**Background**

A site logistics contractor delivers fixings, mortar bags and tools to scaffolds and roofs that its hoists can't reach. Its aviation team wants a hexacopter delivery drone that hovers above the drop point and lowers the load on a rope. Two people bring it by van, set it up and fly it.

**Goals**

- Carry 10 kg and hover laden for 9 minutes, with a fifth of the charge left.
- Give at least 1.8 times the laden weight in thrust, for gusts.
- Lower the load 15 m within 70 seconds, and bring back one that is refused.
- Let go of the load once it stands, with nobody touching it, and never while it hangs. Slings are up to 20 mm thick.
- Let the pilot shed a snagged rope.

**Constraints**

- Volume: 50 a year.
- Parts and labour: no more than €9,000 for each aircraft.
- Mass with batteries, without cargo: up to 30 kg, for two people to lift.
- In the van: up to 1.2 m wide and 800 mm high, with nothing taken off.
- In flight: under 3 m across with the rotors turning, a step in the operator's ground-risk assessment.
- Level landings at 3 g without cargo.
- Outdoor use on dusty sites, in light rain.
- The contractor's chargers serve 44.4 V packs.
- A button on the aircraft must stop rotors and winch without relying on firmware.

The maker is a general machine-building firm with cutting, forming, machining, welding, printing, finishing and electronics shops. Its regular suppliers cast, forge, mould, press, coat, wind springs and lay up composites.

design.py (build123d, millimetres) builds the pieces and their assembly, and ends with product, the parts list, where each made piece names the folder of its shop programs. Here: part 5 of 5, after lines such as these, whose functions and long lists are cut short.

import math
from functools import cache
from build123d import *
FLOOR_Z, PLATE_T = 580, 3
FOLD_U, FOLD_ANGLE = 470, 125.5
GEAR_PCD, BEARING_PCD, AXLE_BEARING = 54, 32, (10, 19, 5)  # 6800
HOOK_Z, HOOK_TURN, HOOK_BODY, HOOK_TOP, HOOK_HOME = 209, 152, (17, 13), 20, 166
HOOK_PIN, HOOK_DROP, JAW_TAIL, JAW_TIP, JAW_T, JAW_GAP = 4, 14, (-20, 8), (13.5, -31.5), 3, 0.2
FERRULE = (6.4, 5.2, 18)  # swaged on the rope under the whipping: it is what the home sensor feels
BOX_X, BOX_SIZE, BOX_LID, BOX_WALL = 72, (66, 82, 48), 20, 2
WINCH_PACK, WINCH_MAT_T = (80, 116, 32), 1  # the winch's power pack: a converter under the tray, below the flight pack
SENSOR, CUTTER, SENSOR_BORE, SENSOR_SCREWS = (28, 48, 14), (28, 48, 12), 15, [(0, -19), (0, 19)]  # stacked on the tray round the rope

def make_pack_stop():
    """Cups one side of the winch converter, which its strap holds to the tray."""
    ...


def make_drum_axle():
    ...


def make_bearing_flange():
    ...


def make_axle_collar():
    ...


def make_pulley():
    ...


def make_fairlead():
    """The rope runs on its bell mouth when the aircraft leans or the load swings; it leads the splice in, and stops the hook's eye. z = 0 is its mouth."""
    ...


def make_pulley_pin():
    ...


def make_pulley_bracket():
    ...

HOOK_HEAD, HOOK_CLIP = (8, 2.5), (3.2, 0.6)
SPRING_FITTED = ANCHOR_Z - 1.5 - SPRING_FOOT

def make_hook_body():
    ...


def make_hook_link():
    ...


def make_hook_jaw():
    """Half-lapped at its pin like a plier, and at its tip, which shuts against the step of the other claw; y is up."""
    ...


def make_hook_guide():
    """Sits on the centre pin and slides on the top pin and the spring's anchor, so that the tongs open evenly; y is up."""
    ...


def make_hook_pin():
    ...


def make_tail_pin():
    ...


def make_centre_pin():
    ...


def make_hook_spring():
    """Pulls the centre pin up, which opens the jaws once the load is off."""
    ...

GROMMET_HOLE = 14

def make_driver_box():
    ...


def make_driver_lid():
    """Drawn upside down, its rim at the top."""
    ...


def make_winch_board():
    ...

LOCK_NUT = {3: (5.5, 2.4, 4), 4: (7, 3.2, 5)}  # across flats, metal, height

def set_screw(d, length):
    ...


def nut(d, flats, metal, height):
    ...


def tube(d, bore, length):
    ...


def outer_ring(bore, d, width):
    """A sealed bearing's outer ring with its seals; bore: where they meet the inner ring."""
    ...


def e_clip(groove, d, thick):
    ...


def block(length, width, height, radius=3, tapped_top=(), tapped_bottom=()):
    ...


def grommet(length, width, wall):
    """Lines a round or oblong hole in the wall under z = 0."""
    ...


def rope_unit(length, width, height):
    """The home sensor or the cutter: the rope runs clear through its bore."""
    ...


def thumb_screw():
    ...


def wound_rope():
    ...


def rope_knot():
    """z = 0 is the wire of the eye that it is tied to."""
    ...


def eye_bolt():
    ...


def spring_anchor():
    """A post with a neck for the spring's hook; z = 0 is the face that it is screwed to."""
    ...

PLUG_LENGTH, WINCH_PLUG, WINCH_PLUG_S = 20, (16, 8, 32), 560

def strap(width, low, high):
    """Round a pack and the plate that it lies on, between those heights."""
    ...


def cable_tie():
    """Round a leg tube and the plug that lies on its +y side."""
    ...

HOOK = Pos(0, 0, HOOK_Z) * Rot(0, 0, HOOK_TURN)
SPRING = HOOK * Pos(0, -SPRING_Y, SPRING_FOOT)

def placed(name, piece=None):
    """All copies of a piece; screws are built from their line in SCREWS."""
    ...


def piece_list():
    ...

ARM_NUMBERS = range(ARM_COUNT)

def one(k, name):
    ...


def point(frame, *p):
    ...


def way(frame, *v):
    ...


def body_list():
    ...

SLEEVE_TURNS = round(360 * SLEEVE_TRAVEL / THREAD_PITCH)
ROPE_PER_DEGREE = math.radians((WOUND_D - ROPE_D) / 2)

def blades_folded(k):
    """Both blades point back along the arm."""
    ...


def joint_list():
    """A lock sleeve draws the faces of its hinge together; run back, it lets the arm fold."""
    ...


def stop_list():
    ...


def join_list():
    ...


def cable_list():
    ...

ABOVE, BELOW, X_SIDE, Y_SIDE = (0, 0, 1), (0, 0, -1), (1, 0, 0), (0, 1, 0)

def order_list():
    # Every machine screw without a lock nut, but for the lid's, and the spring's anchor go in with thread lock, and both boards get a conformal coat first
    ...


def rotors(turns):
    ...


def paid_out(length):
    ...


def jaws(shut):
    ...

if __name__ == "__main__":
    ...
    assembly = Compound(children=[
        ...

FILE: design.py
        *placed("Flange screw"),  # Flange screw
        *placed("Drum set screw, thread lock", set_screw(5, 12)),  # Drum set screw, thread lock
        *placed("Drum axle", make_drum_axle()),  # Drum axle
        *placed("Bearing flange", make_bearing_flange()),  # Bearing flange
        *placed("Bearing flange screw"),  # Bearing flange screw
        *placed("Axle bearing outer ring", outer_ring(13.1, *AXLE_BEARING[1:])),  # Axle bearing outer ring
        *placed("Axle bearing inner ring", tube(12.9, AXLE_BEARING[0], AXLE_BEARING[2])),  # Axle bearing inner ring
        *placed("Axle collar", make_axle_collar()),  # Axle collar
        *placed("Thumb screw", thumb_screw()),  # Thumb screw
        *placed("Rope", wound_rope()),  # Rope
        *placed("Pulley bracket", make_pulley_bracket()),  # Pulley bracket
        *placed("Pulley screw"),  # Pulley screw
        *placed("Pulley nut", nut(4, *LOCK_NUT[4])),  # Pulley nut
        *placed("Pulley", make_pulley()),  # Pulley
        *placed("Pulley pin", make_pulley_pin()),  # Pulley pin
        *placed("Pulley clip", e_clip(5, 11, 0.7)),  # Pulley clip
        *placed("Fairlead", make_fairlead()),  # Fairlead
        *placed("Hook home sensor", rope_unit(*SENSOR)),  # Hook home sensor
        *placed("Rope cutter", rope_unit(*CUTTER)),  # Rope cutter
        *placed("Sensor screw"),  # Sensor screw
        *placed("Pack stop", make_pack_stop()),  # Pack stop
        *placed("Pack stop screw"),  # Pack stop screw
        *placed("Converter mat", block(*WINCH_PACK[:2], WINCH_MAT_T)),  # Converter mat
        *placed("Winch converter", block(*WINCH_PACK)),  # Winch converter
        *placed("Converter strap", strap(WINCH_PACK[1], -PLATE_T, WINCH_MAT_T + WINCH_PACK[2])),  # Converter strap
        *placed("Winch plug", block(*WINCH_PLUG, 1)),  # Winch plug
        *placed("Cable tie", cable_tie()),  # Cable tie
        *placed("Driver box", make_driver_box()),  # Driver box
        *placed("Box screw"),  # Box screw
        *placed("Winch board", make_winch_board()),  # Winch board
        *placed("Winch board screw"),  # Winch board screw
        *placed("Grommet", grommet(GROMMET_HOLE, GROMMET_HOLE, BOX_WALL)),  # Grommet
        *placed("Driver lid", make_driver_lid()),  # Driver lid
        *placed("Box lid screw"),  # Box lid screw
        *placed("Hook body", make_hook_body()),  # Hook body
        *placed("Eye bolt, thread lock", eye_bolt()),  # Eye bolt, thread lock
        *placed("Rope knot", rope_knot()),  # Rope knot
        *placed("Rope ferrule", tube(*FERRULE)),  # Rope ferrule
        *placed("Hook link", make_hook_link()),  # Hook link
        *placed("Hook jaw", make_hook_jaw()),  # Hook jaw
        *placed("Hook guide", make_hook_guide()),  # Hook guide
        *placed("Hook pin", make_hook_pin()),  # Hook pin
        *placed("Centre pin", make_centre_pin()),  # Centre pin
        *placed("Tail pin", make_tail_pin()),  # Tail pin
        *placed("Hook clip", e_clip(HOOK_CLIP[0], 7, HOOK_CLIP[1])),  # Hook clip
        *placed("Spring anchor", spring_anchor()),  # Spring anchor
        *placed("Hook spring", make_hook_spring()),  # Hook spring
    ])

    product = {
        "name": "Hexacopter delivery drone with winch",
        "yearly": 50,
        "pieces": piece_list(),
        "bodies": body_list(),
        "joins": join_list(),
        "joints": joint_list(),
        "stops": stop_list(),
        "loops": [{"between": [jaw, "guide"], "at": point(HOOK, 0, 0, -HOOK_DROP), "axis": way(HOOK, *Y_SIDE)} for jaw in ("jaw a", "jaw b")],
        # The ratio is that of the top layer; with 20 m out it is a quarter less
        "couples": [{"follows": "rope", "drive": "winch", "ratio": round(ROPE_PER_DEGREE, 4), "drum": "Rope-1"}],
        "springs": [{"copy": "Hook spring-1", "from": ["guide", point(SPRING, 0, 0, 0)], "to": ["hook", point(SPRING, 0, 0, SPRING_FITTED)]}],
        # A rotor's speed is that without load: it hovers laden at 2500 rpm and 2.3 N m. With all six at full throttle and the packs sagging from 44.4 V, it gives 127 N at 3770 rpm:
        # 2.1 times the laden weight. The winch's brake is its self-locking worm
        "drives": [*[{"joint": f"rotor {k + 1}", "by": [one(k, "Stator"), one(k, "Magnet ring")], "rated": 3.5, "peak": 5.5, "speed": 26400} for k in ARM_NUMBERS],
                   {"joint": "winch", "by": ["Winch gear case-1", "Winch output shaft-1"], "rated": 6, "peak": 12, "speed": 480, "brake": True}],
        "tools": [{"on": "Hook body-1", "at": point(HOOK, 0, 0, HOOK_TOP / 2), "payload_kg": 10}],
        "balances": True,
        # Rails and circuits
        # 44.4 V, 95 A in laden hover, 330 A for 10 s: three fused flight packs in parallel, 932 Wh, two in the vented case and one on the tray. From their sockets 8 AWG runs to the
        #   anti-spark plug (the isolator), and 6 AWG on to the power board. A pack gives 32 A and warms by 12 K in a flight, which leaves 29 % of the charge; any two carry the aircraft.
        #   From the board's six XT60 sockets, 12 AWG pairs run through the arms to the XT60 on the leads of each 80 A speed controller; the stator's three 14 AWG leads plug into its MR60.
        # 5 V A and B, 3 A each: two converters with fuses and harnesses of their own feed the flight controller's two inputs, and through it the receiver, telemetry radio and GNSS puck.
        #   B's harness also brings two branches with resettable fuses: one for the radar, one for the strobe.
        #   A also feeds the rope cutter's coil, 0.6 A, through a resettable fuse and a switch with a flyback diode on the power board, and the cutter's own lead.
        # 5 V auxiliary, 3 A: a third converter, with a resettable fuse for the navigation lamps, fed through the arms' signal leads, and one for the cameras, fed through the receiver's lead.
        #   The cameras hang on the receiver, the antennas on their radios.
        # 18 V, 6 A, 12 A peak: a 10 A fuse on the power board, the converter under the tray, its XT60 plug, the winch board. Its H-bridge feeds the gearmotor through the conduit, which also carries the Hall encoder's
        #   leads; the home sensor has its own lead, and command and RUN come down the black one from the power board. The worm holds the load without power.
        #   Each signal lead fits only its own socket on the winch board: JST PH 3 for the command, PH 4 for the encoder, XH 3 for the home sensor.
        # Stop: the button, or the receiver's kill channel, shuts a buffer on the power board through which all six throttle signals, the winch's command and RUN pass.
        #   Its inputs have pull-downs, and the button is fed through 470 Ohm, so that a short in its lead leaves the rails up. Without RUN the winch's bridge is off;
        #   the home sensor blocks winding in by a diode. A second buffer, shut with the first, gives each speed controller its enable through 1 kOhm, so that a short in one arm
        #   stops only its own rotor. Without its enable a controller's gate drivers are off. None of this needs firmware.
        # Kill and cut: a decoder on the power board reads the receiver's second S.BUS output. It stops the drives after 20 good frames in a row that ask for it, and fires the cutter
        #   for 1 s after 70; a lost link or a broken lead does neither. The cutter sheds a snagged rope, and works after a stop.
        "cables": cable_list(),
        "order": order_list(),
        "show": [{"move": {**rotors(1), **jaws(1)}, "seconds": 0.6, "steady": True},
                 {"move": {**rotors(3), **paid_out(-0.95 * HOOK_HOME)}, "seconds": 1.1, "steady": True},
                 {"move": {**rotors(6), **paid_out(0.8 * HOOK_HOME)}, "seconds": 1.6, "steady": True},
                 {"move": {**rotors(7), **jaws(0)}, "seconds": 0.6, "steady": True},
                 {"move": {name: angle for k in ARM_NUMBERS for name, angle in {f"lock {k + 1}": SLEEVE_TURNS, **blades_folded(k)}.items()}, "seconds": 0.8},
                 {"move": {f"fold {k + 1}": FOLD_ANGLE - 5 for k in ARM_NUMBERS}, "seconds": 1.3}],
        "carries": [{"on": ["Hook body-1"], "newtons": 100}],
        "spec": {"grams": 26000, "volts": 44.4, "watts": 4200, "run_hours": 0.15, "use": "outdoor", "rpm": 2500},
    }
